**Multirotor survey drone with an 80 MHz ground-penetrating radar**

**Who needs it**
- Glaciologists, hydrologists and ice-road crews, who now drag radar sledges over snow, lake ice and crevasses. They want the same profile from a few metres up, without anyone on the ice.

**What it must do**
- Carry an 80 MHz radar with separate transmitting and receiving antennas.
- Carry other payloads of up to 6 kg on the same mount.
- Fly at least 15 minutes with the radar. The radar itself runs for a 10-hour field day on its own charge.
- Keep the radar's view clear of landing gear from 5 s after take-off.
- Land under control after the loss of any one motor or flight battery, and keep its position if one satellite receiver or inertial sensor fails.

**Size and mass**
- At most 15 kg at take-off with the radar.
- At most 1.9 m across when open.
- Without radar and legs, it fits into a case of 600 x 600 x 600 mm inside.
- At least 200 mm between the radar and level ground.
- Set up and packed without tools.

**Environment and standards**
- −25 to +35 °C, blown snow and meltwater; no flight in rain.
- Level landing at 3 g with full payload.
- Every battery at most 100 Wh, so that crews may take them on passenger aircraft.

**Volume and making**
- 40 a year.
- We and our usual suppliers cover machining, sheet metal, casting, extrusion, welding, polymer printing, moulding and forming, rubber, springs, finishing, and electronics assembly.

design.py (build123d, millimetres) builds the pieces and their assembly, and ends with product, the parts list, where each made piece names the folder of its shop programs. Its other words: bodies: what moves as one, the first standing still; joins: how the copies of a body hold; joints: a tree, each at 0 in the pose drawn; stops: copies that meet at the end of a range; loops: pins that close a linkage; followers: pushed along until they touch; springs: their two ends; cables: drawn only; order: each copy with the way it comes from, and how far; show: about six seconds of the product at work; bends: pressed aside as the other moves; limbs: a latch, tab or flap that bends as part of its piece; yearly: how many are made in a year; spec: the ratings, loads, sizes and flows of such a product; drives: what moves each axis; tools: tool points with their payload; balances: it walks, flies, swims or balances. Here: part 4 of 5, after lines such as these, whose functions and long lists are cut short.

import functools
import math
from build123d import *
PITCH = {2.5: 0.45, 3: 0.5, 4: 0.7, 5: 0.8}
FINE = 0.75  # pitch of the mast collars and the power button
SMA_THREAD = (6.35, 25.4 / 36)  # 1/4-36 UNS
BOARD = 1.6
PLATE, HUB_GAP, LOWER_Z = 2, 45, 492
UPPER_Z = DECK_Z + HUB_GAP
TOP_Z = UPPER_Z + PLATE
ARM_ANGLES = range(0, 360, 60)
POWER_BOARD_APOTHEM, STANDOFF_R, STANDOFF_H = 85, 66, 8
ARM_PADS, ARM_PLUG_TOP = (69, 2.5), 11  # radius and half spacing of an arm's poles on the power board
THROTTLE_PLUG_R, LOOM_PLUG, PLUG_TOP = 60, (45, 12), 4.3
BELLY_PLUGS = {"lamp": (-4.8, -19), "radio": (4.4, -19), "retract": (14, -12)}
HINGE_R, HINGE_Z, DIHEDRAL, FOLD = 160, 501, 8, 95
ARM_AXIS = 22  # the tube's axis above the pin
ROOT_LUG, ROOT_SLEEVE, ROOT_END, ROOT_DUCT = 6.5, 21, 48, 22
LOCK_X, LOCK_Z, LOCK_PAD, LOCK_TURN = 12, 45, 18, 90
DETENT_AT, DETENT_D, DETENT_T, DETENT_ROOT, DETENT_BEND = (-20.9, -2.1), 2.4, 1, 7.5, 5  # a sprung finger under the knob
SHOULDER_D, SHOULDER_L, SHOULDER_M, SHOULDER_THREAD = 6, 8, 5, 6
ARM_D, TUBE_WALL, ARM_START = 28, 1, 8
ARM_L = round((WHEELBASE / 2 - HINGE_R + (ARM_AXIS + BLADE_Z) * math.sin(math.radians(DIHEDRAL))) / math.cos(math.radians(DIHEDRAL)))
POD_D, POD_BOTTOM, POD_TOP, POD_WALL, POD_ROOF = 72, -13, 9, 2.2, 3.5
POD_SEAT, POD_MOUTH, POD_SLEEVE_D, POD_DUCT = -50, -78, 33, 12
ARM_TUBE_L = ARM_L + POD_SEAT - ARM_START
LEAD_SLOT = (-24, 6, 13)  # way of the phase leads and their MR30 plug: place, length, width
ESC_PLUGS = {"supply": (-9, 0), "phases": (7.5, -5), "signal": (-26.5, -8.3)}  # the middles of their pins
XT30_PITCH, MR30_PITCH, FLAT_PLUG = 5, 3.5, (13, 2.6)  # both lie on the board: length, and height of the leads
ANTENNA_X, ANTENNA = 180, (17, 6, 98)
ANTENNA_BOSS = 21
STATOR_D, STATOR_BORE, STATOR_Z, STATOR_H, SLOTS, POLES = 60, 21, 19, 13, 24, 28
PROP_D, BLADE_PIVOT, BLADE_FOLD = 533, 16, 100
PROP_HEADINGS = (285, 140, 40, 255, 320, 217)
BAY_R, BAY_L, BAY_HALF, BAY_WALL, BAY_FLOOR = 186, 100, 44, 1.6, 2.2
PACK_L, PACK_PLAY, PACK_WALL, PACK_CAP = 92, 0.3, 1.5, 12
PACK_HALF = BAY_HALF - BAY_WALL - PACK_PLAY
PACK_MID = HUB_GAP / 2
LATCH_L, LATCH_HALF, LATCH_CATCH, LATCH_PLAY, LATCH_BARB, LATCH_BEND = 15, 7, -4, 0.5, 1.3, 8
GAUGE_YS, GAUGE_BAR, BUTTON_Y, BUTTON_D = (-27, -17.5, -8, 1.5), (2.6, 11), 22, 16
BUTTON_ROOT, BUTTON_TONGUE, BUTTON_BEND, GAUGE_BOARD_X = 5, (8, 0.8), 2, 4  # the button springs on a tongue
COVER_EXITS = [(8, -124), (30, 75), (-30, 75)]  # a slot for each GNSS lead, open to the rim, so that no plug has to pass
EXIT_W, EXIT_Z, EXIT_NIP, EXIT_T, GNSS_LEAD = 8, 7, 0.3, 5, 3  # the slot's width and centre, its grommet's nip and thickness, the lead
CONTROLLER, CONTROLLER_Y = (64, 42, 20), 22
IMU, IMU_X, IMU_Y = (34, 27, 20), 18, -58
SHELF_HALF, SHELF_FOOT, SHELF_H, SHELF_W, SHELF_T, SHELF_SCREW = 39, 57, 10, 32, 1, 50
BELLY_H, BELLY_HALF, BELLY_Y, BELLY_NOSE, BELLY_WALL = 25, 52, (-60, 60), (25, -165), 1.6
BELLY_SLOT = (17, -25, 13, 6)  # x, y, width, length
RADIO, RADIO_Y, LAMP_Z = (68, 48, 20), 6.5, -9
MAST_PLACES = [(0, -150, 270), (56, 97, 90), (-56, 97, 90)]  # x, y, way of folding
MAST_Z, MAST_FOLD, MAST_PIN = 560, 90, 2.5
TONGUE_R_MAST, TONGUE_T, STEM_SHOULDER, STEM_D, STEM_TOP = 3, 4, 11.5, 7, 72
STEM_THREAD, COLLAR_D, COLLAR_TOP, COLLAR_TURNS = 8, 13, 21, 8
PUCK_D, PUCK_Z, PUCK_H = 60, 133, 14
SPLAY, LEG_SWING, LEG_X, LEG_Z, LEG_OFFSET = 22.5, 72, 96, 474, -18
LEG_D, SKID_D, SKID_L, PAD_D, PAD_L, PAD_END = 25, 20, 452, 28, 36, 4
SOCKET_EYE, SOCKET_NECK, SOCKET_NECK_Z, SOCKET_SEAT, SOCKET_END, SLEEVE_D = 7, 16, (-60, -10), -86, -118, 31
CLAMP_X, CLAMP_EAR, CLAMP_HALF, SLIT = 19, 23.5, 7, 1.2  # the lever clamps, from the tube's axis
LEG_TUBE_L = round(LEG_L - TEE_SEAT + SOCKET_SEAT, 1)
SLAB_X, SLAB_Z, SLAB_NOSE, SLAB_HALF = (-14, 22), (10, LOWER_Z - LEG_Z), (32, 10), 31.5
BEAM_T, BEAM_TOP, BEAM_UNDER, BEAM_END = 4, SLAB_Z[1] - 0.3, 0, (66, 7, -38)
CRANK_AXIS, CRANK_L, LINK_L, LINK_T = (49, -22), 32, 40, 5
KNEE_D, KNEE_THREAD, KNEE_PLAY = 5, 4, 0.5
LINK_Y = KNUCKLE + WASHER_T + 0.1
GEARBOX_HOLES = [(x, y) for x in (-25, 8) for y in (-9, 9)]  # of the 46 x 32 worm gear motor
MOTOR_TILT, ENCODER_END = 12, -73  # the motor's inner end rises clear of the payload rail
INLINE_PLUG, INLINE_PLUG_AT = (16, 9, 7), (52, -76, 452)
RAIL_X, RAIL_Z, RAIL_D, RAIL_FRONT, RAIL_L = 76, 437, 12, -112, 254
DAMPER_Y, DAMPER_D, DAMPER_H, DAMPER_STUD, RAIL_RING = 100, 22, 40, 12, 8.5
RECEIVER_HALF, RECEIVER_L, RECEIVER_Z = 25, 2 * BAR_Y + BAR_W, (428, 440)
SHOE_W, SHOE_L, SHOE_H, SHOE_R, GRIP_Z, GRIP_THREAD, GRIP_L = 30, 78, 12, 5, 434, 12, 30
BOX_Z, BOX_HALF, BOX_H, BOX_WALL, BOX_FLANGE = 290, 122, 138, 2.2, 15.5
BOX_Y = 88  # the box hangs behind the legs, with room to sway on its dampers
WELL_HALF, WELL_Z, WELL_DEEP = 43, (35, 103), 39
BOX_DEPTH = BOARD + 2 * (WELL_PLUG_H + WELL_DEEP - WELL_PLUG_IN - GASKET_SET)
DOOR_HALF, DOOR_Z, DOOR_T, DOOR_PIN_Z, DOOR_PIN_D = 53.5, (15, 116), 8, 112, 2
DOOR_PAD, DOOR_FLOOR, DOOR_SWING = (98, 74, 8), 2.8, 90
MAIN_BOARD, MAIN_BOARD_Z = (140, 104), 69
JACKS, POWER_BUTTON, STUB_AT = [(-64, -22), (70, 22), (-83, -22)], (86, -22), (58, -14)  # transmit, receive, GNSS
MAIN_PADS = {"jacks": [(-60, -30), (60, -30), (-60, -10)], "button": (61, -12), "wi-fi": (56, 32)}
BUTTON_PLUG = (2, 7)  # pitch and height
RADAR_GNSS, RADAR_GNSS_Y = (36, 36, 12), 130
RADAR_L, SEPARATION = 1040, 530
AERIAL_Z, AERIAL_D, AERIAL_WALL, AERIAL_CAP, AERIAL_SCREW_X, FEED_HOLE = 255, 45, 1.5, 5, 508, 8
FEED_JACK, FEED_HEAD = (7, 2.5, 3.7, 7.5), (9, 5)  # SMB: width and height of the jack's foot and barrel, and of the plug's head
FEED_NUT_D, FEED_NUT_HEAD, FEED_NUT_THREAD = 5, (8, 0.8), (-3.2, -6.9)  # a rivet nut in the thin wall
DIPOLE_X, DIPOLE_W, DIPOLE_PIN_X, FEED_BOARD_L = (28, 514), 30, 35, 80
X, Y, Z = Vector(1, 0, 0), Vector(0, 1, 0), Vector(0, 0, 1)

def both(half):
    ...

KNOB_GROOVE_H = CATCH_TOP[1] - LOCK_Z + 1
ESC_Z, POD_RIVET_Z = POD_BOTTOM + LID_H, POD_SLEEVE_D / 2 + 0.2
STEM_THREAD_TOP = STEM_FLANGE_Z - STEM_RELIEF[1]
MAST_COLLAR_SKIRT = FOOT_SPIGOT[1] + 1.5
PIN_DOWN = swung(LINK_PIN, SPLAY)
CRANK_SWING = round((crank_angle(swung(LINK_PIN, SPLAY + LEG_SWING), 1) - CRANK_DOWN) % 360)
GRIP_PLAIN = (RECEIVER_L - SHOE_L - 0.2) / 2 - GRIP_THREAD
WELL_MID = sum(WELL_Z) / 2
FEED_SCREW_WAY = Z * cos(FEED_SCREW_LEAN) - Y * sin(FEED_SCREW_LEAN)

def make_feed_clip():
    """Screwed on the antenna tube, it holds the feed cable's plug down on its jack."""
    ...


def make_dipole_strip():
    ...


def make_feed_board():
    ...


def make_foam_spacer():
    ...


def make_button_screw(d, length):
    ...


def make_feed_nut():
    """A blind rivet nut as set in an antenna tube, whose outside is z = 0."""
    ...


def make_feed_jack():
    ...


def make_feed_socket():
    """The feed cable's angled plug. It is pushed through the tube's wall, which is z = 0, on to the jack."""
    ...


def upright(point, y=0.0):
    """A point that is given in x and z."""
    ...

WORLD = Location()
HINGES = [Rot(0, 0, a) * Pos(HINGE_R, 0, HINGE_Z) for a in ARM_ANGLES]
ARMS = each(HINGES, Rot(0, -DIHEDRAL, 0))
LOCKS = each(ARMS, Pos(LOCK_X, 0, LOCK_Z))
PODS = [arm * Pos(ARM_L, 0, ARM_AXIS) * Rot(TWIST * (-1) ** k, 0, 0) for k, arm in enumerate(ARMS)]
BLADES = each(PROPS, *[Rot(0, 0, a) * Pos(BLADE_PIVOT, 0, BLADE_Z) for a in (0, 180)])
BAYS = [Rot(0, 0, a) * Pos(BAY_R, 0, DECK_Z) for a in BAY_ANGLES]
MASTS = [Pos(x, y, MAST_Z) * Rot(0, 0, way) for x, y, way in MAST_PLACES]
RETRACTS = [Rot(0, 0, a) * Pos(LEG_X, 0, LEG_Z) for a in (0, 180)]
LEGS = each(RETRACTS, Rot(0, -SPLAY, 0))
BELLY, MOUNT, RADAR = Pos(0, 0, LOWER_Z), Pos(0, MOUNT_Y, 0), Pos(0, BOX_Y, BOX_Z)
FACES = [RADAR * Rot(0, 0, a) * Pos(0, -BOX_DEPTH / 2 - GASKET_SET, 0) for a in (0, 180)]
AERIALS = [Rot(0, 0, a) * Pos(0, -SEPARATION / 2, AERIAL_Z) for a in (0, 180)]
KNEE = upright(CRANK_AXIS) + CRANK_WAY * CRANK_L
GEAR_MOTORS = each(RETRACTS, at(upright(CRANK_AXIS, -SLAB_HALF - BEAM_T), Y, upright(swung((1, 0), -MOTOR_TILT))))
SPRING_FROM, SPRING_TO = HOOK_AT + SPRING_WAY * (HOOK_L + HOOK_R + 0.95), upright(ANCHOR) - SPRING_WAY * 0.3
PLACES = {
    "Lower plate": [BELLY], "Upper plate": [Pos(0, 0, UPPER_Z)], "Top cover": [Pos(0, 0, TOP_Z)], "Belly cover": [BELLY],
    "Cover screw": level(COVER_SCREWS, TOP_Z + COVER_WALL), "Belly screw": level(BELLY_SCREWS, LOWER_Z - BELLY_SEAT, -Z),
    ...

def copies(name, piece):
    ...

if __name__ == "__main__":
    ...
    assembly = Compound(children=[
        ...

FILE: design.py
        *copies("Dipole strip", make_dipole_strip()),  # Dipole strip
        *copies("Foam spacer", make_foam_spacer()),  # Foam spacer
        *copies("Pulser board", make_feed_board()),  # Pulser board
        *copies("Amplifier board", make_feed_board()),  # Amplifier board
        *copies("Feed socket", make_feed_socket()),  # Feed socket
        *copies("Feed jack", make_feed_jack()),  # Feed jack
        *copies("Feed clip", make_feed_clip()),  # Feed clip
        *copies("Feed nut", make_feed_nut()),  # Feed nut
        *copies("Feed screw", make_button_screw(3, 10)),  # Feed screw
    ])


# ================================================================ Pieces

ALUMINIUM, STAINLESS, NYLON = "aluminium 6061-T6", "stainless steel 303", "PA12"
CARBON, ANODISED, ORANGE_METAL = "#202022 anodised", "#161617 anodised", "#d9692a anodised"
BLACK, ORANGE, WHITE = "#161617 plastic", "#e06a26 plastic", "#f0eeea plastic"
BLACK_STEEL, BRIGHT = "blackened steel", "stainless steel"


def made(folder, material, finish):
    return {"folder": folder, "material": material, "finish": finish}


def standard(name, finish=BLACK_STEEL):
    return {"bought": name, "finish": finish}


def unit(name, material, finish, grams, *threads):
    return {"bought": name, "material": material, "finish": finish, "grams": grams} | ({"threads": list(threads)} if threads else {})


def thread(male, d, start, length, pitch=None):
    return {"male": male, "d": d, "pitch": pitch or PITCH[d], "from": list(start), "to": [start[0], start[1], start[2] + length]}


OUTRUNNER = "frameless brushless outrunner motor 6013, 130 KV, 48 V, rated 0.9 N m, 24 slots and 28 poles: stator and magnet ring"
GEAR_MOTOR = "retract gear motor with self-locking worm and two-channel Hall encoder, 12 V, 10 rpm, stall 2 N m at 0.9 A, ball-raced 6 mm output with cross hole"
PLAIN_BUSH = "filled pa6 with solid lubricant", "dark grey plastic"
SMA_STUD = thread(True, SMA_THREAD[0], (0, 0, 0), -8, SMA_THREAD[1])
SPRING_PIN_2 = unit("slotted spring pin ISO 8752 2 x 16, heavy duty, 2.82 kN", "spring steel", BLACK_STEEL, 0.236) | {"flexible": True}
WAVE_WASHER = unit("wave spring washer 6.4 x 12, free height 1.4, 40 N/mm", "spring steel", BLACK_STEEL, 0.13) | {"flexible": True}

PIECES = {
    "Lower plate": made("lower_plate", ALUMINIUM, CARBON),
    "Upper plate": made("upper_plate", ALUMINIUM, CARBON),
    "Top cover": made("top_cover", "PC-ABS", "#2a2a2c plastic"),
    "Belly cover": made("belly_cover", NYLON, BLACK),
    "Power board": made("power_board", "FR4", "green"),
    "Sensor shelf": made("sensor_shelf", "aluminium 5052-H32", ANODISED),
    "Bay": made("bay", NYLON, BLACK),
    "Pack case": made("pack_case", NYLON, BLACK),
    "Pack cap": made("pack_cap", NYLON, "#2a2a2c plastic"),
    "Light guide": made("light_guide", "resin", "#8c8f92 plastic"),
    "Arm bracket": made("arm_bracket", ALUMINIUM, ANODISED),
    "Hinge pin": made("hinge_pin", STAINLESS, "stainless steel"),
    "Arm root": made("arm_root", ALUMINIUM, ANODISED),
    "Arm tube": made("arm_tube", ALUMINIUM, CARBON),
    "Cable grommet": made("cable_grommet", "rubber EPDM", "black rubber"),
    "Lock knob": made("lock_knob", NYLON, ORANGE),
    "Antenna clip": made("antenna_clip", NYLON, BLACK),
    "Pod": made("pod", NYLON, BLACK),
    "Front pod": made("pod", NYLON, ORANGE),
    "Pod lens": made("pod_lens", "resin", "#dcdcdc plastic"),
    "Speed controller": made("speed_controller", "FR4", "green"),
    "Pod lid": made("pod_lid", ALUMINIUM, ANODISED),
    "Front pod lid": made("pod_lid", ALUMINIUM, ORANGE_METAL),
    "Motor base": made("motor_base", ALUMINIUM, ANODISED),
    "Bearing spacer": made("bearing_spacer", ALUMINIUM, "aluminium"),
    "Bell": made("bell", ALUMINIUM, ANODISED),
    "Motor shaft": made("motor_shaft", STAINLESS, "stainless steel"),
    "Blade hub": made("blade_hub", ALUMINIUM, ANODISED),
    "Blade cap": made("blade_cap", ALUMINIUM, ANODISED),
    "Blade CCW": made("blade_ccw", "PA6-GF30", BLACK),
    "Blade CW": made("blade_cw", "PA6-GF30", BLACK),
    "Mast foot": made("mast_foot", NYLON, BLACK),
    "Mast stem": made("mast_stem", ALUMINIUM, ANODISED) | {"threads": [thread(True, STEM_THREAD, (0, 0, STEM_SHOULDER), STEM_THREAD_TOP - STEM_SHOULDER, FINE)]},
    "Mast collar": made("mast_collar", ALUMINIUM, ANODISED) | {"threads": [thread(False, STEM_THREAD, (0, 0, MAST_COLLAR_SKIRT), COLLAR_TOP - MAST_COLLAR_SKIRT, FINE)]},
    "Mast rod": made("mast_rod", ALUMINIUM, CARBON),
    "Puck holder": made("puck_holder", NYLON, BLACK),
    "Leg bracket": made("leg_bracket", ALUMINIUM, ANODISED),
    "Retract beam": made("retract_beam", ALUMINIUM, ANODISED),
    "Crank": made("crank", ALUMINIUM, ANODISED),
    "Idler stub": made("idler_stub", STAINLESS, "stainless steel"),
    "Link": made("link", ALUMINIUM, ANODISED),
    "Link shaft": made("link_shaft", STAINLESS, "stainless steel"),
    "Leg socket": made("leg_socket", ALUMINIUM, ANODISED),
    "Leg tube": made("leg_tube", ALUMINIUM, CARBON),
    "Tee": made("tee", NYLON, BLACK),
    "Skid": made("skid", ALUMINIUM, CARBON),
    "Skid pad": made("skid_pad", "rubber EPDM", "black rubber"),
    "Spring collar": made("spring_collar", NYLON, BLACK),
    "Rail": made("rail", ALUMINIUM, CARBON),
    "Rail hanger": made("rail_hanger", NYLON, BLACK),
    "Cross bar": made("cross_bar", ALUMINIUM, ANODISED),
    "Receiver": made("receiver", ALUMINIUM, ANODISED) | {"threads": [
        {"male": False, "d": 5, "pitch": PITCH[5], "from": [0, s * (RECEIVER_L / 2 - GRIP_PLAIN), GRIP_Z - RECEIVER_Z[0]], "to": [0, s * SHOE_L / 2, GRIP_Z - RECEIVER_Z[0]]} for s in (-1, 1)]},
    "Shoe": made("shoe", ALUMINIUM, ANODISED),
    "Radar box": made("radar_box", NYLON, WHITE),
    "Main board": made("main_board", "FR4", "green"),
    "Face plate": made("face_plate", NYLON, WHITE),
    "Face gasket": made("face_gasket", "foam", "dark grey foam"),
    "Door": made("door", NYLON, WHITE),
    "Door pad": made("door_pad", "foam", "dark grey foam"),
    "Door pin": made("door_pin", "stainless steel 304", "stainless steel"),
    "Cross member": made("cross_member", "PA6-GF30", WHITE),
    "Hanger": made("hanger", NYLON, WHITE),
    "Antenna tube": made("antenna_tube", "PC", WHITE),
    "End cap": made("end_cap", NYLON, WHITE),
    "Dipole strip": made("dipole_strip", "FR4", "green"),
    "Foam spacer": made("foam_spacer", "foam", "white foam"),
    "Pulser board": made("pulser_board", "FR4", "green"),
    "Amplifier board": made("amplifier_board", "FR4", "green"),
    "Motor plate": made("motor_plate", ALUMINIUM, ANODISED),
    "Inner spacer": made("inner_spacer", ALUMINIUM, "aluminium"),
    "Idler housing": made("idler_housing", ALUMINIUM, ANODISED),
    "Feed clip": made("feed_clip", NYLON, WHITE),
    "Lock buffer": made("lock_buffer", "rubber NBR", "black rubber"),
    "Cell pad": made("cell_pad", "foam", "dark grey foam"),
    "Cover grommet": made("cover_grommet", "rubber EPDM", "black rubber"),

    "Cover screw": standard("ISO7380 M3x5"),
    "Belly screw": standard("ISO7380 M3x6"),
    "Clinch nut": standard("CLINCH M3", BRIGHT),
    "Belly nut": standard("CLINCH M3", BRIGHT),
    "Standoff": standard("STANDOFF M3x8", BRIGHT),
    "Power board screw": standard("ISO7380 M3x6"),
    "Shelf screw": standard("ISO7380 M3x5"),
    "Flight controller": unit("flight controller with inertial unit and barometer, 5 V 4 W", "aluminium", "dark grey paint", 66),
    "Inertial unit": unit("inertial measuring unit, 5 V 1 W", "aluminium", "dark grey paint", 40),
    "Radio link": unit("2.4 GHz control and video link, air unit, 12 V 8 W", "aluminium", "dark grey paint", 70),
    "Status lamp": unit("LED status module, 5 V 0.5 W", "PC", "#b8321a plastic", 12),
    "Radar GNSS antenna": unit("active GNSS patch antenna, 3.3 V", "ABS", BLACK, 30),
    "Bay screw": standard("TAPPING 2.9x9.5"),
    "Cells": unit("lithium-polymer battery 6S 22.2 V 4.5 Ah with coated protection board, thermistor and gauge", "lithium cells", "aluminium", 535),
    "Pack key": unit("self-adhesive silicone key with carbon contact, 8 x 3.4, 2 N, travel 0.5", "silicone", "light grey rubber", 0.1),
    "Bay plug": unit("blade battery connector with two signal contacts, angled, for boards, 60 V 60 A", "PA6 and brass", BLACK, 9),
    "Lower bracket screw": standard("ISO7380 M3x8"),
    "Upper bracket screw": standard("ISO7380 M3x8"),
    "Catch pin": unit("dowel pin ISO 8734 5 x 16, hardened", "hardened stainless steel", BRIGHT, 2.4),
    "Hinge clip": standard("DIN6799 4"),
    "Hinge bush": unit("flanged plain bush 5 x 7 x 5, flange 11, plastic", *PLAIN_BUSH, 0.22),
    "Arm rivet": unit("blind rivet 3.2 x 6, dome, aluminium, grip 1.5 to 3.5", "aluminium AlMg3.5", "aluminium", 0.3) | {"set": True},
    "Pod rivet": unit("blind rivet 3.2 x 8, dome, aluminium, grip 3.5 to 5", "aluminium AlMg3.5", "aluminium", 0.35) | {"set": True},
    "Lock screw": unit("shoulder screw 6 x 8, M5 x 6, class 12.9", "alloy steel", BLACK_STEEL, 5.2, thread(True, SHOULDER_M, (0, 0, 0), -SHOULDER_THREAD)),
    "Lock washer": WAVE_WASHER,
    "Clip screw": standard("TAPPING 2.2x9.5"),
    "Blade antenna": unit("2.4 GHz blade antenna with coaxial lead", "ABS", BLACK, 12),
    "Antenna screw": standard("TAPPING 2.2x9.5"),
    "Lid screw": standard("TAPPING 2.2x9.5"),
    "Motor screw": standard("ISO10642 M3x12"),
    "Pod screw": standard("ISO4762 M3x12"),
    "Pod insert": standard("INSERT M3x4", "brass"),
    "Stator": unit(OUTRUNNER, "laminated silicon steel and copper", "copper", 140),
    "Bearing outer ring": standard("BEARING 688", BRIGHT),
    "Bearing inner ring": standard("BEARING 688", BRIGHT),
    "Magnet ring": unit(OUTRUNNER, "steel ring with neodymium magnets", "nickel", 40),
    "Shim": unit("shim ring 8 x 10.5 x 0.5", "spring steel", BRIGHT, 0.15),
    "Circlip": unit("shaft circlip DIN 471 8 x 0.8, groove 7.6 x 0.9", "spring steel", BLACK_STEEL, 0.24) | {"flexible": True},
    "Hub screw": standard("ISO7380 M3x16"),
    "Pivot screw": standard("ISO7380 M3x8"),
    "Blade washer": standard("NYLON M6", BLACK),
    "Blade wave washer": WAVE_WASHER,
    "Mast insert": standard("INSERT M3x4", "brass"),
    "Mast screw": standard("ISO7380 M3x8"),
    "Mast pin": standard("ISO2338 2.5x14", BRIGHT),
    "GNSS puck": unit("GNSS receiver and compass, 5 V 0.5 W", "ABS", WHITE, 40),
    "Leg bracket screw": standard("ISO7380 M3x8"),
    "Anchor pin": standard("ISO2338 3x20", BRIGHT),
    "Stop pin": standard("ISO2338 4x12", BRIGHT),
    "Beam screw": standard("ISO7380 M3x8"),
    "Retract motor": unit(GEAR_MOTOR, "zinc alloy", "black paint", 152, *[thread(False, 3, (x, y, 0), -6) for x, y in GEARBOX_HOLES]),
    "Retract shaft": unit(GEAR_MOTOR, "steel", BRIGHT, 8.6),
    "Retract motor screw": standard("ISO7380 M3x8"),
    "Retract plug": unit("in-line plug and socket, 6-way, keyed and latching, 3 A", "PA6 and brass", "#e8951c plastic", 2),
    "Crank bush": unit("flanged plain bush 6 x 8 x 4, flange 12, plastic", *PLAIN_BUSH, 0.22),
    "Idler bush": unit("flanged plain bush 8 x 10 x 5.5, flange 15, plastic", *PLAIN_BUSH, 0.37),
    "Housing screw": standard("ISO7380 M3x8"),
    "Crank pin": SPRING_PIN_2,
    "Knee screw": unit("shoulder screw 5 x 6, M4 x 5, class 12.9", "alloy steel", BLACK_STEEL, 3.2, thread(True, KNEE_THREAD, (0, 0, 0), -LINK_T)),
    "Stub clip": standard("DIN6799 6"),
    "Link set screw": standard("ISO4026 M3x4"),
    "Link washer": standard("NYLON M6", BLACK),
    "Socket lever": unit("clamping lever M3 x 14", "aluminium, steel stud", ANODISED, 3, thread(True, 3, (0, 0, 0), -14)),
    "Tee lever": unit("clamping lever M3 x 14", "aluminium, steel stud", ORANGE_METAL, 3, thread(True, 3, (0, 0, 0), -14)),
    "Tee insert": standard("INSERT M3x4", "brass"),
    "Tee screw": standard("TAPPING 2.2x9.5"),
    "Skid screw": standard("TAPPING 2.9x9.5"),
    "Leg key": standard("ISO2338 3x6", BRIGHT),
    "Collar screw": standard("TAPPING 2.2x9.5"),
    "Spring hook": unit("wire snap hook 35 x 1.6", "spring steel", BLACK_STEEL, 1.3),
    "Leg spring": unit("extension spring 0.85 x 6, 46 coils, with wire stay, 30 N as fitted, 0.76 N/mm", "stainless steel", BRIGHT, 6),
    "Damper": unit("caged vibration damper 22 x 40, M4 x 12 stud and tapped hole, 150 N in tension", "aluminium and silicone", ANODISED, 18,
                       thread(False, 4, (0, 0, 0), -8), thread(True, 4, (0, 0, -DAMPER_H), -DAMPER_STUD)),
    "Damper screw": standard("ISO7380 M4x8"),
    "Rail hanger insert": standard("INSERT M4x6", "brass"),
    "Rail hanger screw": standard("TAPPING 2.2x9.5"),
    "Cross bar screw": standard("ISO4762 M3x16"),
    "Rail pin": SPRING_PIN_2,
    "Receiver screw": standard("ISO4762 M3x12"),
    "Grip screw": unit("knurled thumb screw M5 x 30 with locking patch, head 12 x 8 with hexagon socket", "aluminium, steel stud", ORANGE_METAL, 7, thread(True, 5, (0, 0, 0), -GRIP_L)),
    "Shoe screw": standard("ISO4762 M3x12"),
    "Shoe insert": standard("INSERT M3x4", "brass"),
    "Main board screw": standard("TAPPING 2.9x9.5"),
    "SMA jack": unit("SMA bulkhead jack 1/4-36, with a sealing ring in its flange", "brass", "brass", 4, SMA_STUD),
    "Wi-Fi antenna": unit("2.4 GHz stub antenna 1/4-36, with a sealing ring in its flange", "ABS", BLACK, 7, SMA_STUD),
    "Power button": unit("sealed latching push switch M12, 24 V 3 A", "aluminium", ANODISED, 8, thread(True, 12, (0, 0, 0), -8, FINE)),
    "Jack nut": unit("SMA panel nut 1/4-36", "brass", "brass", 0.4, thread(False, SMA_THREAD[0], (0, 0, 0), 2, SMA_THREAD[1])),
    "Button nut": unit("panel nut M12 x 0.75", "brass", "nickel", 1.2, thread(False, 12, (0, 0, 0), 2.5, FINE)),
    "Face screw": standard("TAPPING 2.9x13", BRIGHT),
    "Well plug": unit("blade battery connector, upright, for boards, 30 V 7 A", "PA6 and brass", BLACK, 6),
    "Radar battery": unit("smart lithium-ion battery 10.8 V 8.7 Ah with protection board, thermistor and finger grip", "lithium cells", BLACK, 460),
    "Door insert": standard("INSERT M4x6", "brass"),
    "Door knob": unit("knurled thumb screw M4 x 14, plastic head 18 x 8", "PA6, steel stud", BLACK, 4, thread(True, 4, (0, 0, 0), -14)),
    "Member insert": standard("INSERT M4x6", "brass"),
    "Member screw": standard("ISO7380 M4x16", BRIGHT),
    "Hanger insert": standard("INSERT M4x6", "brass"),
    "Hanger knob": unit("knurled thumb screw M4 x 16 with locking patch, plastic head 14 x 11", "PA6, steel stud", BLACK, 4, thread(True, 4, (0, 0, 0), -16)),
    "End cap screw": standard("TAPPING 2.2x6.5"),
    "Feed jack": unit("SMB jack, upright, for boards, 50 ohm", "brass", "brass", 1.5),
    "Feed socket": unit("SMB cable plug, angled, long barrel with sealing boot, 50 ohm", "brass", "nickel", 6),
    "Feed nut": unit("blind rivet nut M3, flat head, aluminium, grip 0.5 to 2", "aluminium AlMg3.5", "aluminium", 0.3,
                     thread(False, 3, (0, 0, FEED_NUT_THREAD[0]), FEED_NUT_THREAD[1] - FEED_NUT_THREAD[0])) | {"set": True},
    "Feed screw": standard("ISO7380 M3x10", BRIGHT),
}


def share(piece, k=0, n=1):
    """The copies of a piece that belong to station k of n."""
    count = len(PLACES[piece]) // n
    return [f"{piece}-{k * count + i + 1}" for i in range(count)]


def shares(pieces, k=0, n=1):
    return [name for piece in pieces for name in share(piece, k, n)]


def place_of(name):
    piece, _, number = name.rpartition("-")
    return PLACES[piece][int(number) - 1]


def point(frame, local=(0, 0, 0)):
    return [round(v, 3) for v in (frame * Pos(local)).position]


def heading(frame, way):
    return [round(v, 5) for v in (frame * Pos(way)).position - frame.position]


def pod(k, part="pod"):
    return f"{part.capitalize()}-{k + 1}" if k < 4 else f"Front {part}-{k - 3}"


def stop_pins(k):
    """Those in beam k: at its motor's end, and at the other retract's idle end."""
    return share("Stop pin", 2 * k, 4) + share("Stop pin", 3 - 2 * k, 4)


def blades(k):
    return share("Blade CW" if k % 2 else "Blade CCW", k // 2, 3)


SIX, LEG_NAMES, RADAR_ENDS = range(6), ("right", "left"), ("front", "rear")
CLIP_PARTS = ["Antenna clip", "Clip screw", "Blade antenna", "Antenna screw"]

# ================================================================ Bodies and joins

BODIES = {"frame": ["Lower plate-1"]}
for k in SIX:
    BODIES[f"arm {k + 1}"] = [pod(k), pod(k, "pod lid"), *share("Hinge bush", k, 8), *(shares(CLIP_PARTS, k // 3, 2) if k % 3 == 0 else []), *shares(
        ["Arm root", "Cable grommet", "Arm tube", "Arm rivet", "Pod rivet", "Lock screw", "Lock washer", "Pod lens", "Speed controller", "Lid screw", "Motor screw", "Pod screw", "Pod insert",
         "Motor plate", "Motor base", "Stator", "Bearing spacer", "Bearing outer ring"], k, 6)]
    BODIES[f"lock {k + 1}"] = shares(["Lock knob", "Lock buffer"], k, 6)
    BODIES[f"pack {k + 1}"] = shares(["Pack case", "Pack cap", "Light guide", "Cells", "Cell pad", "Pack key"], k, 6)
    BODIES[f"rotor {k + 1}"] = shares(["Bell", "Magnet ring", "Motor shaft", "Bearing inner ring", "Inner spacer", "Shim", "Circlip", "Blade hub", "Blade cap", "Hub screw",
                                       "Pivot screw", "Blade washer", "Blade wave washer"], k, 6)
    BODIES |= {f"blade {k + 1}{side}": [name] for side, name in zip("ab", blades(k))}
for k, side in enumerate(LEG_NAMES):
    BODIES[f"{side} leg"] = shares(["Leg socket", "Leg key"], k, 2) + share("Hinge bush", 6 + k, 8)
    BODIES[f"{side} lever"] = share("Socket lever", k, 2)
    BODIES[f"{side} strut"] = shares(["Leg tube", "Tee", "Skid", "Tee lever", "Tee insert", "Tee screw", "Skid screw", "Skid pad", "Spring collar", "Collar screw", "Spring hook"], k, 2)
    BODIES[f"{side} crank"] = shares(["Crank", "Crank pin", "Knee screw"], 2 * k, 4) + share("Retract shaft", k, 2)
    BODIES[f"{side} idle crank"] = shares(["Crank", "Crank pin", "Knee screw"], 2 * k + 1, 4) + shares(["Idler stub", "Stub clip"], k, 2)
    BODIES[f"{side} links"] = shares(["Link shaft", "Link", "Link set screw", "Link washer"], k, 2)
for k in range(3):
    BODIES[f"mast {k + 1}"] = shares(["Mast stem", "Mast rod", "Puck holder", "GNSS puck"], k, 3)
    BODIES[f"mast collar {k + 1}"] = share("Mast collar", k, 3)
BODIES["radar"] = shares(p for p in list(PLACES)[list(PLACES).index("Shoe"):] if p not in ("Door", "Door pad", "Door knob", "Radar battery"))
for k, end in enumerate(RADAR_ENDS):
    BODIES |= {f"{end} grip": share("Grip screw", k, 2), f"{end} door": shares(["Door", "Door pad"], k, 2), f"{end} battery": share("Radar battery", k, 2)}
    BODIES |= {f"{end} knob {side}": [name] for side, name in zip("ab", share("Door knob", k, 2))}


def joined(first, second, how):
    """Joins each copy of the first list to its share of the second."""
    first, second = (share(p) if isinstance(p, str) else p for p in (first, second))
    return [[name, second[i * len(second) // len(first)], how] for i, name in enumerate(first)]


ALL_PODS = [pod(k) for k in SIX]
JOINS = [join for entry in [
    ("Standoff", "Lower plate", "press"), ("Belly nut", "Lower plate", "press"), ("Clinch nut", "Upper plate", "press"),  # clinched
    ("Pod insert", ALL_PODS, "press"), ("Mast insert", "Mast foot", "press"), ("Tee insert", "Tee", "press"),  # knurled and melted in
    ("Rail hanger insert", "Rail hanger", "press"), ("Hanger insert", "Hanger", "press"),  # likewise
    ("Shoe insert", "Radar box", "press"), ("Member insert", "Radar box", "press"), ("Door insert", "Face plate", "press"),  # likewise
    ("Flight controller", "Upper plate", "glue"), ("Inertial unit", "Sensor shelf", "glue"), ("Radar GNSS antenna", "Upper plate", "glue"),  # foam tape
    ("Radio link", "Belly cover", "glue"), ("Status lamp", "Belly cover", "glue"), ("GNSS puck", "Puck holder", "glue"), ("Cells", "Pack case", "glue"),  # likewise
    ("Cable grommet", "Arm root", "press"), ("Skid pad", "Skid", "press"),  # rubber, pushed on or in by hand
    ("Bay plug", "Power board", "solder"), ("Pack cap", "Pack case", "glue"), ("Light guide", "Pack cap", "glue"), ("Pack key", "Cells", "glue"),
    ("Lock buffer", "Lock knob", "glue"), ("Cell pad", "Cells", "glue"), ("Cover grommet", "Upper plate", "glue"), ("Face gasket", "Face plate", "glue"),
    ("Catch pin", "Arm bracket", "press"), ("Hinge bush", share("Arm root") + share("Leg socket"), "press"), ("Arm tube", "Arm root", "glue"),
    (ALL_PODS, "Arm tube", "clamp"), ("Pod lens", ALL_PODS, "glue"), ("Antenna clip", ["Arm tube-1", "Arm tube-4"], "clamp"),
    ("Stator", "Motor base", "glue"), ("Bearing outer ring", "Motor base", "glue"), ("Magnet ring", "Bell", "glue"), ("Motor shaft", "Bell", "press"),
    ("Bearing inner ring", "Motor shaft", "press"), ("Mast pin", "Mast foot", "glue"), ("Mast rod", "Mast stem", "glue"), ("Puck holder", "Mast rod", "glue"),
    (stop_pins(0), ["Retract beam-1"], "press"), (stop_pins(1), ["Retract beam-2"], "press"), ("Anchor pin", "Leg bracket", "press"),
    ("Crank bush", "Retract beam", "press"), ("Idler bush", "Idler housing", "press"), ("Crank pin", "Crank", "press"), ("Leg key", "Leg socket", "press"),
    ("Tee", "Leg tube", "clamp"), ("Skid", "Tee", "clamp"), ("Spring collar", "Leg tube", "clamp"), ("Spring hook", "Spring collar", "linked"),
    ("Rail hanger", "Rail", "clamp"), ("Rail", ["Cross bar-1"], "clamp"), ("Rail", ["Cross bar-2"], "clamp"), ("Rail pin", "Cross bar", "press"),
    ("Well plug", "Main board", "solder"), ("Door pin", "Face plate", "glue"), ("Door pad", "Door", "glue"),
    ("Hanger", "Antenna tube", "snap"),  # the jaws spring over the tube, and stay pressed on it
    ("Dipole strip", ["Pulser board-1", "Amplifier board-1"], "solder"), ("Feed jack", ["Pulser board-1", "Amplifier board-1"], "solder"), ("Foam spacer", "Dipole strip", "glue"),
] for join in joined(*entry)]

# ================================================================ Joints

JOINTS, STOPS, LOOPS, DRIVES, LIMBS, FOLLOWERS = [], [], [], [], [], []


def joint(name, kind, on, frame, axis, **more):
    """Each joint is named after the body that it moves."""
    JOINTS.append({"name": name, "type": kind, "on": on, "moves": name, "at": point(frame), "axis": heading(frame, axis), **more})


def stop(name, value, *between):
    STOPS.append({"joint": name, "at": value, "between": list(between)})


RADAR_DROP, GRIP_TURNS, STRUT_OUT = 480, 12, 420
GRIPS_OUT = {f"{end} grip": 360 * GRIP_TURNS for end in RADAR_ENDS}
for k, end in enumerate(RADAR_ENDS):
    joint(f"{end} grip", "screw", "frame", PLACES["Grip screw"][k], Z, pitch=PITCH[5], range=[0, 360 * math.ceil(GRIP_L / PITCH[5])], comes_out=True)
    stop(f"{end} grip", 0, f"Grip screw-{k + 1}", "Shoe-1")
joint("radar", "slide", "frame", PLACES["Shoe"][0], -Z, range=[0, RADAR_DROP], comes_out=True, lifted=True, after=GRIPS_OUT, holds_by=["Grip screw-1", "Shoe-1"])
stop("radar", 0, "Radar box-1", "Receiver-1")

for k, end in enumerate(RADAR_ENDS):
    knobs_out = {f"{end} knob {side}": 360 * 22 for side in "ab"}
    for (name, turns), knob in zip(knobs_out.items(), share("Door knob", k, 2)):
        joint(name, "screw", "radar", place_of(knob), Z, pitch=PITCH[4], range=[0, turns], comes_out=True)
        stop(name, 0, knob, f"Door-{k + 1}")
    joint(f"{end} door", "hinge", "radar", PLACES["Door pin"][k], -Z, range=[0, DOOR_SWING], after=knobs_out, holds_by=[f"Door knob-{2 * k + 1}", f"Door-{k + 1}"])
    for value in (0, DOOR_SWING):
        stop(f"{end} door", value, f"Door-{k + 1}", f"Face plate-{k + 1}")
    joint(f"{end} battery", "slide", "radar", FACES[k] * Pos(0, WELL_DEEP / 2, WELL_MID), -Y, range=[0, WELL_DEEP + 6], comes_out=True,
          after=knobs_out | {f"{end} door": DOOR_SWING}, holds_by=[f"Door pad-{k + 1}", f"Radar battery-{k + 1}"])
    stop(f"{end} battery", 0, f"Radar battery-{k + 1}", f"Face plate-{k + 1}")

for k in SIX:
    n = k + 1
    for side, s in zip("ab", (-1, 1)):
        ys = sorted((s * (PACK_HALF - PACK_WALL - 0.5), s * (BAY_HALF + 1)))
        LIMBS.append({"name": f"latch {n}{side}", "of": f"Pack case-{n}", "box": [[-LATCH_L, ys[0], PACK_MID - LATCH_HALF - 0.5], [PACK_CAP, ys[1], PACK_MID + LATCH_HALF + 0.5]],
                      "at": point(BAYS[k], (-LATCH_L, s * (PACK_HALF - PACK_WALL / 2), PACK_MID)), "axis": [0, 0, -s], "range": [0, LATCH_BEND]})
    LIMBS.append({"name": f"button {n}", "of": f"Light guide-{n}", "box": [[PACK_CAP - 4, BUTTON_ROOT + 0.1, PACK_MID - 10], [PACK_CAP + 1, BUTTON_Y + 10, PACK_MID + 10]],
                  "at": point(BAYS[k], (PACK_CAP - 3 + BUTTON_TONGUE[1] / 2, BUTTON_ROOT, PACK_MID)), "axis": [0, 0, 1], "range": [0, BUTTON_BEND]})
    joint(f"pack {n}", "slide", "frame", BAYS[k] * Pos(-PACK_L / 2, 0, PACK_MID), X, range=[0, BAY_L], comes_out=True,
          after={f"latch {n}{side}": LATCH_BEND for side in "ab"}, holds_by=[f"Pack case-{n}", f"Bay-{n}"])
    stop(f"pack {n}", 0, f"Pack cap-{n}", f"Bay-{n}")


def stowed(k):
    """The lock opened, and both blades laid back along the arm."""
    return {f"lock {k + 1}": LOCK_TURN, f"rotor {k + 1}": (90 + ARM_ANGLES[k] - PROP_HEADINGS[k] + 180) % 360 - 180, f"blade {k + 1}a": 85, f"blade {k + 1}b": -85}


for k in SIX:
    n, arm = k + 1, f"arm {k + 1}"
    side = LEG_NAMES[k // 3]
    away = GRIPS_OUT | {"radar": RADAR_DROP} | ({} if k % 3 else {f"{side} lever": 360, f"{side} strut": STRUT_OUT})
    joint(arm, "hinge", "frame", HINGES[k], Y, range=[0, FOLD], after=stowed(k) | away, lifted=True, holds_by=[f"Lock knob-{n}", f"Catch pin-{n}"])
    stop(arm, FOLD, f"Arm root-{n}", "Lower plate-1")
    stop(arm, 0, f"Arm root-{n}", f"Arm bracket-{n}")
    joint(f"lock {n}", "hinge", arm, LOCKS[k], -Z, range=[0, LOCK_TURN], holds_by=[f"Lock washer-{n}", f"Lock knob-{n}"])
    LIMBS.append({"name": f"detent {n}", "of": f"Lock knob-{n}",
                  "box": [[DETENT_AT[0] - DETENT_D / 2 - 0.1, DETENT_AT[1] - DETENT_D, -0.1], [DETENT_AT[0] + DETENT_T + 0.2, DETENT_ROOT - 0.1, KNOB_GROOVE_H - 0.3]],
                  "at": point(LOCKS[k], (DETENT_AT[0] + DETENT_T / 2, DETENT_ROOT, 2)), "axis": heading(LOCKS[k], Z), "range": [0, DETENT_BEND]})
    FOLLOWERS.append({"joint": f"detent {n}", "between": [f"detent {n}", f"Catch pin-{n}"], "toward": -1})
    stop(f"lock {n}", 0, f"Lock knob-{n}", f"Catch pin-{n}")
    stop(f"lock {n}", LOCK_TURN, f"Lock knob-{n}", f"Arm root-{n}")
    joint(f"rotor {n}", "hinge", arm, PODS[k], Z)
    DRIVES.append({"joint": f"rotor {n}", "by": [f"Stator-{n}", f"Magnet ring-{n}"], "rated": 0.9, "peak": 1.3, "speed": 4800 * 6,
                   "brake": False})  # 0.0735 N m/A: 12 A and 18 A; a hover takes 0.55 N m with the radar and 0.67 with the full payload
    for i, (side, name) in enumerate(zip("ab", blades(k))):
        joint(f"blade {n}{side}", "hinge", f"rotor {n}", BLADES[2 * k + i], Z, range=[-BLADE_FOLD, BLADE_FOLD], holds_by=[f"Blade wave washer-{2 * k + i + 1}", name])
        for end in both(BLADE_FOLD):
            stop(f"blade {n}{side}", end, name, f"Blade hub-{n}")

for k, side in enumerate(LEG_NAMES):
    frame = RETRACTS[k]
    joint(f"{side} leg", "hinge", "frame", frame, -Y)
    joint(f"{side} crank", "hinge", "frame", frame * Pos(upright(CRANK_AXIS, -SLAB_HALF)), -Y, range=[0, CRANK_SWING], lifted=True)
    joint(f"{side} idle crank", "hinge", "frame", frame * Pos(upright(CRANK_AXIS, SLAB_HALF)), -Y)
    joint(f"{side} links", "hinge", f"{side} crank", frame * Pos(KNEE - Y * (LINK_Y + LINK_T / 2)), -Y)
    for body, pin in (("leg", upright(PIN_DOWN)), ("idle crank", KNEE + Y * (LINK_Y + LINK_T / 2))):
        LOOPS.append({"between": [f"{side} links", f"{side} {body}"], "at": point(frame, pin), "axis": heading(frame, -Y)})
    for end, pin in zip((0, CRANK_SWING), share("Stop pin", 2 * k, 4)):
        stop(f"{side} crank", end, f"Crank-{2 * k + 1}", pin)
    joint(f"{side} lever", "screw", f"{side} leg", PLACES["Socket lever"][k], Z, pitch=PITCH[3], range=[0, 360 * 2 * CLAMP_HALF / PITCH[3]], comes_out=True)
    stop(f"{side} lever", 0, f"Socket lever-{k + 1}", f"Leg socket-{k + 1}")
    joint(f"{side} strut", "slide", f"{side} leg", LEGS[k] * Pos(LEG_OFFSET, 0, SOCKET_END), -Z, range=[0, STRUT_OUT], comes_out=True, lifted=True,
          after={f"{side} lever": 360}, holds_by=[f"Leg socket-{k + 1}", f"Leg tube-{k + 1}"])  # the spring is unhooked first
    stop(f"{side} strut", 0, f"Leg tube-{k + 1}", f"Leg socket-{k + 1}")
    DRIVES.append({"joint": f"{side} crank", "by": [f"Retract motor-{k + 1}", f"Retract shaft-{k + 1}"], "rated": 1, "peak": 1.1, "speed": 60,  # the driver limits the current
                   "brake": True})

for k in range(3):
    n = k + 1
    joint(f"mast {n}", "hinge", "frame", MASTS[k], Y, range=[0, MAST_FOLD], after={f"mast collar {n}": 360 * COLLAR_TURNS}, holds_by=[f"Mast collar-{n}", f"Mast foot-{n}"])
    joint(f"mast collar {n}", "screw", f"mast {n}", MASTS[k] * Pos(0, 0, COLLAR_TOP - 4), Z, pitch=FINE, range=[0, 360 * COLLAR_TURNS])
    stop(f"mast collar {n}", 360 * COLLAR_TURNS, f"Mast collar-{n}", f"Mast stem-{n}")
    stop(f"mast collar {n}", 0, f"Mast collar-{n}", f"Mast foot-{n}")
    for end in (0, MAST_FOLD):
        stop(f"mast {n}", end, f"Mast stem-{n}", f"Mast foot-{n}")

SPRINGS = [{"copy": f"Leg spring-{k + 1}", "from": ["frame", point(RETRACTS[k], SPRING_TO)], "to": [f"{side} strut", point(RETRACTS[k], SPRING_FROM)]}
           for k, side in enumerate(LEG_NAMES)]


# ================================================================ Order of assembly

def put(names, way=Z, travel=30):
    """Steps for copies that each come from their own way; those that come the same way share a step."""
    steps = {}
    for name in share(names) if isinstance(names, str) else names:
        steps.setdefault(tuple(heading(place_of(name), way)), []).append(name)
    return [{"put": together, "from": list(direction), "travel": travel} for direction, together in steps.items()]


def first(name):
    return [{"put": [name]}]


def group(name, steps, frame, way, travel):
    return [{"group": name, "steps": steps}, {"put": ["@" + name], "from": heading(frame, way), "travel": travel}]


def station(k, n):
    """put, for the copies of station k of n."""
    return lambda piece, way=Z, travel=30: put(share(piece, k, n), way, travel)


def motor_steps(k):
    own, n = station(k, 6), k + 1
    lower, upper = ([f"Bearing {ring} ring-{2 * k + i}" for ring in ("outer", "inner")] for i in (1, 2))
    rotor = first(f"Bell-{n}") + own("Motor shaft", Z, 40) + own("Magnet ring", -Z)
    return (first(f"Motor base-{n}") + put(upper, -Z) + own("Bearing spacer", -Z) + own("Inner spacer", -Z) + put(lower, -Z) + own("Stator") + group(f"bell {n}", rotor, PODS[k], Z, 40)
            + own("Shim", -Z, 10) + own("Circlip", -Z, 10))


def arm_steps(k):
    own, n = station(k, 6), k + 1
    head = (first(pod(k)) + own("Pod insert", Z, 10) + own("Pod lens", X, 10) + group(f"motor {n}", motor_steps(k), PODS[k], Z, 20) + own("Motor plate", -Z) + own("Motor screw")
            + own("Speed controller", -Z) + put([pod(k, "pod lid")], -Z) + own("Lid screw"))
    clip = station(k // 3, 2)
    antenna = clip("Antenna clip", Z, ARM_TUBE_L) + clip("Clip screw") + clip("Blade antenna") + clip("Antenna screw") if k % 3 == 0 else []
    return (first(f"Arm root-{n}") + put(share("Hinge bush", k, 8), Z, 10) + own("Cable grommet", Z, 50) + own("Arm tube", Z, 50) + own("Arm rivet", Z, 10)
            + antenna + group(f"pod {n}", head, ARMS[k], X, 40) + own("Pod screw") + own("Pod rivet", Z, 10))


def pin_steps(k):
    return put(share("Hinge pin", k, 8), Z, 50) + put(share("Hinge clip", k, 8), -X, 12)


def linkage_steps(k):
    own, side, frame = station(k, 2), LEG_NAMES[k], RETRACTS[k]
    socket = first(f"Leg socket-{k + 1}") + put(share("Hinge bush", 6 + k, 8), Z, 10) + own("Leg key", -Z, 10)
    steps = group(f"{side} socket", socket, frame, -Z, 30) + pin_steps(6 + k) + own("Link shaft", Z, 50) + own("Link washer", Z, 10)
    for i, (kind, way) in enumerate((("driven", -Y), ("idle", Y))):
        half = station(2 * k + i, 4)
        knee = first(f"Crank-{2 * k + i + 1}") + half("Link", -Z, 10) + half("Knee screw", Z, 15)
        knee += own("Idler stub", Z, 10) + half("Crank pin", Z, 20) if i else []
        steps += group(f"{side} {kind} knee", knee, frame, way, 15)
    return steps + own("Link set screw", Z, 10) + own("Leg spring", -Z, 20) + own("Anchor pin", Z, 25)


def beam_steps(k):
    motor = {"put": shares(["Retract motor", "Retract shaft"], k, 2), "from": heading(RETRACTS[k], -Y), "travel": 30}
    own, other = station(k, 2), station(1 - k, 2)
    housing = first(f"Idler housing-{2 - k}") + other("Idler bush", Z, 10)
    beam = (first(f"Retract beam-{k + 1}") + put(stop_pins(k), -Z, 15) + own("Crank bush", Z, 10) + [motor] + own("Retract motor screw")
            + group(f"idler bearing {k + 1}", housing, RETRACTS[k], -Y, 10) + other("Housing screw"))
    return group(f"beam {k + 1}", beam, RETRACTS[k], -Y, 30) + put(share("Crank pin", 2 * k, 4), Z, 20) + own("Retract plug", -Z, 10)


def strut_steps(k):
    own, side = station(k, 2), LEG_NAMES[k]
    foot = first(f"Tee-{k + 1}") + own("Tee insert", Z, 10) + own("Skid", Z, SKID_L) + own("Skid screw", Z, 40) + own("Tee screw") + own("Skid pad", Z, 40)
    strut = first(f"Leg tube-{k + 1}") + own("Spring collar", Z, LEG_TUBE_L) + own("Collar screw") + group(f"{side} skid", foot, LEGS[k], -Z, 40) + own("Tee lever")
    return group(f"{side} leg tube", strut, LEGS[k], -Z, 40) + own("Socket lever") + [{"put": share("Spring hook", k, 2), "in_place": "opened"}]


def mount_steps():
    def hangers(ks, way, travel):
        return [step for k in ks for step in group(f"rail hanger {k + 1}", first(f"Rail hanger-{k + 1}") + put([f"Rail hanger insert-{k + 1}"], Z, 10), WORLD, way, travel)]

    return (first("Cross bar-1") + put("Rail", Z, RAIL_L) + hangers((1, 3), Y, 60) + put(["Cross bar-2"], Y) + hangers((0, 2), -Y, 30) + put("Rail pin") + put("Damper", Z, 15)
            + put("Receiver", -Z) + put("Receiver screw") + put("Cross bar screw") + put("Rail hanger screw"))


def aerial_steps(k):
    own, end = station(k, 2), RADAR_ENDS[k]
    foams = share("Foam spacer", k, 2)
    dipole = first(["Pulser board-1", "Amplifier board-1"][k]) + own("Feed jack", Z, 10) + own("Dipole strip", -Z, 10)
    for i, name in enumerate(foams):
        dipole += put([name], Z if i < 2 else -Z, DIPOLE_X[1])
    return (first(f"Antenna tube-{k + 1}") + group(f"{end} dipole", dipole, AERIALS[k], X, RADAR_L) + own("Feed nut", Z, 10) + own("Feed socket")
            + own("Feed clip", FEED_SCREW_WAY) + own("Feed screw") + own("End cap") + own("End cap screw"))

def radar_steps():
    steps = (first("Radar box-1") + put("Shoe insert", Z, 10) + put("Member insert", Z, 10) + put("SMA jack") + put("Wi-Fi antenna") + put("Power button")
             + [{"put": [name], "path": [heading(place_of(name), Z * 25), [0, math.copysign(BOX_DEPTH / 2, place_of(name).position.Y - BOX_Y), 0]]} for name in shares(["Jack nut", "Button nut"])]
             + group("radar electronics", first("Main board-1") + put("Well plug", Z, 10), WORLD, -Y, 70) + put("Main board screw", Z, 15))
    for k, end in enumerate(RADAR_ENDS):
        own = station(k, 2)
        door = first(f"Door-{k + 1}") + own("Door pad", -Z, 10)
        face = first(f"Face plate-{k + 1}") + own("Door insert", Z, 10) + own("Face gasket", -Z, 10)
        steps += (group(f"{end} face", face, FACES[k], -Y, 50) + own("Face screw") + own("Radar battery", -Y, 50)
                  + group(f"{end} padded door", door, FACES[k], -Y, 20) + own("Door pin", Z, 2 * DOOR_HALF) + own("Door knob"))
    steps += put("Shoe") + put("Shoe screw") + put("Cross member", -Z) + put("Member screw")
    for k in range(4):
        steps += group(f"hanger {k + 1}", first(f"Hanger-{k + 1}") + put([f"Hanger insert-{k + 1}"], Z, 10), WORLD, -Z, 20)
    steps += put("Hanger knob")
    for k, end in enumerate(RADAR_ENDS):
        steps += group(f"{end} antenna", aerial_steps(k), AERIALS[k], -Z, 50)
    return steps


def top_steps():
    steps = first("Upper plate-1") + put("Clinch nut", Z, 10)
    for k in range(3):
        steps += group(f"mast foot {k + 1}", first(f"Mast foot-{k + 1}") + put([f"Mast insert-{k + 1}"], Z, 10), WORLD, Z, 10)
    return steps + put("Mast screw") + put("Sensor shelf") + put("Shelf screw") + put("Inertial unit") + put("Flight controller") + put("Radar GNSS antenna") + put("Cover grommet", Y, 10)


ORDER = (first("Lower plate-1") + put("Standoff", -Z, 10) + put("Belly nut", Z, 10) + put("Arm bracket") + put("Lower bracket screw") + put("Catch pin")
         + put("Leg bracket", -Z) + put("Leg bracket screw")
         + group("distribution", first("Power board-1") + put("Bay plug", Y, 10), WORLD, Z, 50) + put("Power board screw"))
for k in SIX:
    ORDER += group(f"folding arm {k + 1}", arm_steps(k), HINGES[k], X + Z, 50) + pin_steps(k)
ORDER += (put("Bay", Z, 60) + put("Bay screw") + linkage_steps(0) + linkage_steps(1) + beam_steps(0) + beam_steps(1) + put("Beam screw") + put("Stub clip", -X, 12)
          + group("belly", first("Belly cover-1") + put("Status lamp", Y, 10) + put("Radio link"), WORLD, -Z, 30) + put("Belly screw")
          + strut_steps(0) + strut_steps(1) + group("mount", mount_steps(), WORLD, -Z, 60) + put("Damper screw")
          + group("top", top_steps(), WORLD, Z, 30) + put("Upper bracket screw"))
for k in SIX:
    ORDER += group(f"sprung knob {k + 1}", first(f"Lock knob-{k + 1}") + put([f"Lock buffer-{k + 1}"], -Z, 10), LOCKS[k], Z, 30)
ORDER += put("Lock washer") + put("Lock screw")
for k in range(3):
    own = station(k, 3)
    mast = first(f"Mast stem-{k + 1}") + own("Mast collar", -Z) + own("Mast rod") + own("Puck holder") + own("GNSS puck")
    ORDER += group(f"GNSS mast {k + 1}", mast, WORLD, Z, 20) + own("Mast pin", -Z if k == 1 else Z, 20)
ORDER += [{"put": ["Top cover-1"], "path": [[0, 0, 50], [200, 0, 0]]}] + put("Cover screw")  # the pucks' leads are plugged in and laid in their grommets first
ORDER += (group("radar unit", radar_steps(), WORLD, -Z, RADAR_DROP) + put("Grip screw", Z, 35) + put("Blade hub") + put("Blade washer") + put("Blade CCW") + put("Blade CW")
          + put("Blade wave washer") + put("Blade cap") + put("Hub screw") + put("Pivot screw"))
for k in SIX:
    cap = first(f"Pack cap-{k + 1}") + put([f"Light guide-{k + 1}"], -X, 20)
    cells = first(f"Cells-{k + 1}") + put(share("Cell pad", k, 6), Z, 10) + put([f"Pack key-{k + 1}"], Z, 10)
    pack = first(f"Pack case-{k + 1}") + group(f"padded cells {k + 1}", cells, BAYS[k], X, 110) + group(f"pack cap {k + 1}", cap, BAYS[k], X, 20)
    ORDER += group(f"flight pack {k + 1}", pack, BAYS[k], X, 110)

# ================================================================ Cables

CABLES = []
RED, SLEEVE, SIGNAL = "red rubber", "black rubber", "#e06a26 rubber"


def run(body, frame, *spots):
    """Points of a cable's way that are fast to one body; a second triple gives the direction there."""
    return [(body, Vector(point(frame, s[:3])), Vector(heading(frame, s[3:])) if s[3:] else None) for s in spots]


def cable(d, finish, *runs):
    """Where no direction is given, the cable takes that of the arc through a point and its neighbours."""
    spots = [spot for part in runs for spot in part]
    through = []
    for i, (body, here, way) in enumerate(spots):
        if way is None:
            back, ahead = here - spots[max(i - 1, 0)][1], spots[min(i + 1, len(spots) - 1)][1] - here
            way = back * (ahead.dot(ahead) or 1) + ahead * (back.dot(back) or 1)
        through.append([body, [round(v, 2) for v in here], [round(v, 4) for v in way.normalized()]])
    CABLES.append({"d": d, "finish": finish, "through": through})


DOWN, RISING, INWARD, OUTWARD = (0, 0, -1), (0, 0, 1), (-1, 0, 0), (1, 0, 0)
BOARD_UNDER = LOWER_Z + STANDOFF_H
BOARD_TOP = BOARD_UNDER + BOARD
for k in SIX:
    arm, spoke = f"arm {k + 1}", Rot(0, 0, ARM_ANGLES[k])
    lying, mouth = ESC_Z + BOARD + FLAT_PLUG[1], ESC_PLUGS["supply"][0] - FLAT_PLUG[0]
    supply = [[(-POD_D / 2, s * 1.7, lying + 0.2, *OUTWARD), (mouth, s * XT30_PITCH / 2, lying, *OUTWARD)] for s in (1, -1)]  # minus, plus
    signal = [(-POD_D / 2 - 3, -1, 1.5, *OUTWARD), (*ESC_PLUGS["signal"], ESC_Z + BOARD + PLUG_TOP)]
    for d, finish, y, z, (r, side), in_pod in ((3, SLEEVE, -1.7, -1, (ARM_PADS[0], -ARM_PADS[1]), supply[0]), (3, RED, 1.7, -1, ARM_PADS, supply[1]),
                                              (2, SIGNAL, 0, 1.8, (THROTTLE_PLUG_R, 0), signal)):
        start = BOARD_TOP + (ARM_PLUG_TOP if side else PLUG_TOP)
        cable(d, finish, run("frame", spoke, (r, side, start, *RISING), (r, side, 521, *RISING), (81, y, 534 + z, *OUTWARD),  # the loop that the folding arm takes up
                             (94 + z, y, 521, *DOWN), (94 + z, y, 510, *DOWN), (106, y, 499 + z, *OUTWARD), (114, y, 501 + z, 2, 0, 1)),
              run(arm, ARMS[k], (-6, y, ARM_AXIS + z - 2), (ARM_START - 2, y, ARM_AXIS + z - 1, *OUTWARD), (ROOT_END, y, ARM_AXIS + z - 1, *OUTWARD),
                  (ARM_L / 2, 0, ARM_AXIS + z - 2 + y, *OUTWARD)),  # red and black make half a twist in the tube
              run(arm, PODS[k], (POD_SEAT, -y, z - 1, *OUTWARD), *in_pod))
    for i in (-1, 0, 1):  # the phase leads lie in a bow, so that they are plugged with the board outside the pod
        x, y = ESC_PLUGS["phases"][0] + i * MR30_PITCH, ESC_PLUGS["phases"][1] + FLAT_PLUG[0]
        cable(2, SLEEVE, run(arm, PODS[k], (x, y, lying, 0, 1, 0), (x, y + 8, lying, 0, 1, 0), (x - 8, 24, lying + 2 + 2 * i, *INWARD), (-12, 24, lying + 2 + 2 * i, *INWARD),
                             (LEAD_SLOT[0], 3 * i + 8, -2.5, 0, -1, 0), (LEAD_SLOT[0], 3 * i, POD_TOP - POD_ROOF, *RISING), (LEAD_SLOT[0], 3 * i, STATOR_Z - 2.5, *RISING)))

SOCKET_X, SOCKET_Z, IMU_Z = CONTROLLER[0] / 2 - 1, TOP_Z + CONTROLLER[2] / 2, TOP_Z + SHELF_H + IMU[2] / 2
for s in (-1, 1):
    into = (-s, 0, 0)
    cable(4, SLEEVE, run("frame", WORLD, (s * LOOM_PLUG[0], LOOM_PLUG[1], BOARD_TOP + PLUG_TOP, *RISING), (s * 51, CONTROLLER_Y - 4, UPPER_Z - 2, *RISING),
                         (s * 37, CONTROLLER_Y - 2, SOCKET_Z, *into), (s * SOCKET_X, CONTROLLER_Y - 2, SOCKET_Z, *into)))
    cable(3, SLEEVE, run("frame", WORLD, (s * (IMU_X + IMU[0] / 2 - 1), IMU_Y, IMU_Z, s, 0, 0), (s * 50, IMU_Y + 16, IMU_Z), (s * 48, -6, SOCKET_Z + 5), (s * SOCKET_X, CONTROLLER_Y - 8, SOCKET_Z, *into)))

for k, ((x, y, _), exit_at) in enumerate(zip(MAST_PLACES, COVER_EXITS)):
    s, t = (-math.copysign(1, x) if x else 1), -math.copysign(1, y)
    mast, door = Pos(x, y, MAST_Z), Vector(*exit_at, TOP_Z + EXIT_Z)
    down_the_mast = [(s * offset, t * offset, z) for offset, z in ((9, PUCK_Z), (8, PUCK_Z - 8), (3.1, PUCK_Z - 28), (3.1, STEM_TOP + 12), (3.8, STEM_TOP), (4.2, 48))]
    inside = ([(10, -90, TOP_Z + 4.5), (16, -42, TOP_Z + 4.5), (40, -12, TOP_Z + 5), (44, 2, TOP_Z + 7), (SOCKET_X, CONTROLLER_Y - 12, SOCKET_Z, -1, 0, 0)] if k == 0 else
              [(-s * 38, 58, SOCKET_Z), (-s * 44, 43, SOCKET_Z), (-s * SOCKET_X, CONTROLLER_Y + 10, SOCKET_Z, s, 0, 0)])
    cable(GNSS_LEAD, SLEEVE, run(f"mast {k + 1}", mast, *down_the_mast), run("frame", mast, (s * 22, 0, 20), (s * (24 if k else 17), t * 7, -3)),
          run("frame", WORLD, *[(*(door + Y * reach * t), 0, t, 0) for reach in both(EXIT_T / 2)], *inside))

BELLY_Z, NOTCH_Z, UNDER_BEAM = LOWER_Z + BELLY_WALL - BELLY_H + RADIO[2] / 2, LOWER_Z - 3.5, LEG_Z + BEAM_UNDER - 2.8
cable(2.5, SLEEVE, run("frame", WORLD, (0, BELLY_NOSE[1] + BELLY_WALL + 8, LOWER_Z + LAMP_Z, 0, 1, 0), (-4, -SLAB_HALF - BEAM_T / 2, UNDER_BEAM, 0, 1, 0), (-4.5, -22, BELLY_Z + 3),
                       (*BELLY_PLUGS["lamp"], BOARD_UNDER - PLUG_TOP, *RISING)))
cable(3, SLEEVE, run("frame", WORLD, (RADIO[0] / 2 - 1, RADIO_Y - 10, BELLY_Z, *OUTWARD), (45, -15, BELLY_Z - 2), (34, -27, BELLY_Z - 3), (13, -26, BELLY_Z),
                     (BELLY_PLUGS["radio"][0], -20.5, NOTCH_Z), (*BELLY_PLUGS["radio"], BOARD_UNDER - PLUG_TOP, *RISING)))
for k, s in enumerate((1, -1)):
    side = Rot(0, 0, 180 * k)
    (x, y, z), half = INLINE_PLUG_AT, INLINE_PLUG[0] / 2  # six cores: the motor, and its encoder with its supply
    cable(2.5, RED, run("frame", GEAR_MOTORS[k], (ENCODER_END + 5, 0, -24, *DOWN)), run("frame", side, (x + half, y, z, *INWARD)))
    cable(2.5, RED, run("frame", side, (x - half, y, z, *INWARD), (26, y + 14, z + 3)), run("frame", WORLD, *[(-22, 20, z + 8)] * k, (s * 18, s * -16 - 24, z + 3),
          (s * BELLY_SLOT[0], BELLY_SLOT[1], LOWER_Z - BELLY_H, *RISING), (s * 16, -22, NOTCH_Z - 4), (s * BELLY_PLUGS["retract"][0], BELLY_PLUGS["retract"][1], BOARD_UNDER - PLUG_TOP)))
    cable(2, SLEEVE, run("frame", side, (RADIO[0] / 2 - 1, s * RADIO_Y + 4, BELLY_Z, *OUTWARD), (44, 3 + 3 * s, BELLY_Z + 5), (BELLY_HALF, 3, NOTCH_Z - 1, *OUTWARD), (61, 14, NOTCH_Z - 7),
                         (66, SLAB_HALF + BEAM_T / 2, UNDER_BEAM - 1), (84, 44, BELLY_Z), (140, 42, NOTCH_Z - 1), (170, 38, NOTCH_Z - 3), (190, 27, LOWER_Z + 6)),
          run(f"arm {3 * k + 1}", ARMS[3 * k], (ROOT_END + 22, 14, ARM_AXIS - 12), (ANTENNA_X - 50, 17, ARM_AXIS - 10), (ANTENNA_X - ANTENNA[0] / 2, ANTENNA_BOSS + 3, ARM_AXIS - 8, *OUTWARD)))


def to_main_board(d, finish, start, way, x, z, high):
    """A lead in the radar box, to its socket on the face of the main board that looks toward its start."""
    cable(d, finish, run("radar", RADAR, (*start, *way), (x, math.copysign(BOARD / 2 + high, start[1]), MAIN_BOARD_Z + z, 0, -math.copysign(1, start[1]), 0)))


for (x, y), pad in zip(JACKS, MAIN_PADS["jacks"]):
    to_main_board(1.8, SLEEVE, (x, y, 8), RISING, *pad, 1.2)
for dx in both(BUTTON_PLUG[0] / 2):
    to_main_board(1.6, RED, (POWER_BUTTON[0] + 2 * dx, POWER_BUTTON[1], 8), RISING, MAIN_PADS["button"][0] + dx, MAIN_PADS["button"][1], BUTTON_PLUG[1])
to_main_board(1.8, SLEEVE, (*STUB_AT, BOX_H - 8), DOWN, *MAIN_PADS["wi-fi"], 3)
for k, (x, y) in enumerate(JACKS[:2]):  # each feed cable ends in an SMA plug at the box
    s, feed_z = math.copysign(1, y), AERIAL_D / 2 + FEED_HEAD[1] / 2
    cable(3.5, SLEEVE, run("radar", RADAR, (x, y, -13, *DOWN), (x * 0.96, y + s * 14, -26)),
          run("radar", AERIALS[k], *[(x * 0.6, 170, feed_z - 6)] * (1 - k), (-s * x * 0.15, 55, feed_z), (0, FEED_HEAD[0], feed_z, 0, -1, 0)))
cable(3, SLEEVE, run("frame", WORLD, (1 - RADAR_GNSS[0] / 2, RADAR_GNSS_Y, TOP_Z + RADAR_GNSS[2] / 2, *INWARD), (-42, 146, TOP_Z + 6), (-51, 172, UPPER_Z - 12), (-51, 174, LOWER_Z), (-56, 168, 440)),
      run("radar", RADAR, (-76, 70, 40), (-83, 56, -10), (-83, 20, -20), (-83, JACKS[2][1] + 13, -27), (*JACKS[2], -13, *RISING)))  # unscrewed before the radar comes off



def spun(turns, rest=False):
    return {f"rotor {k + 1}": 360 * turns * (-1) ** k + (stowed(k)[f"rotor {k + 1}"] if rest else 0) for k in SIX}


def cranked(value):
    return {f"{side} crank": value for side in LEG_NAMES}


SHOW = [
    {"move": spun(2), "seconds": 0.8, "steady": True},
    {"move": spun(6) | cranked(CRANK_SWING), "seconds": 1.4, "steady": True},
    {"move": spun(8), "seconds": 0.7, "steady": True},
    {"move": spun(12) | cranked(0), "seconds": 1.4, "steady": True},
    {"move": spun(13, rest=True) | {f"mast collar {k + 1}": 360 * COLLAR_TURNS for k in range(3)}, "seconds": 0.6},
    {"move": {name: value for k in SIX for name, value in stowed(k).items() if name.startswith("blade")}, "seconds": 0.7},
    {"move": {f"mast {k + 1}": MAST_FOLD for k in range(3)}, "seconds": 0.8},
]
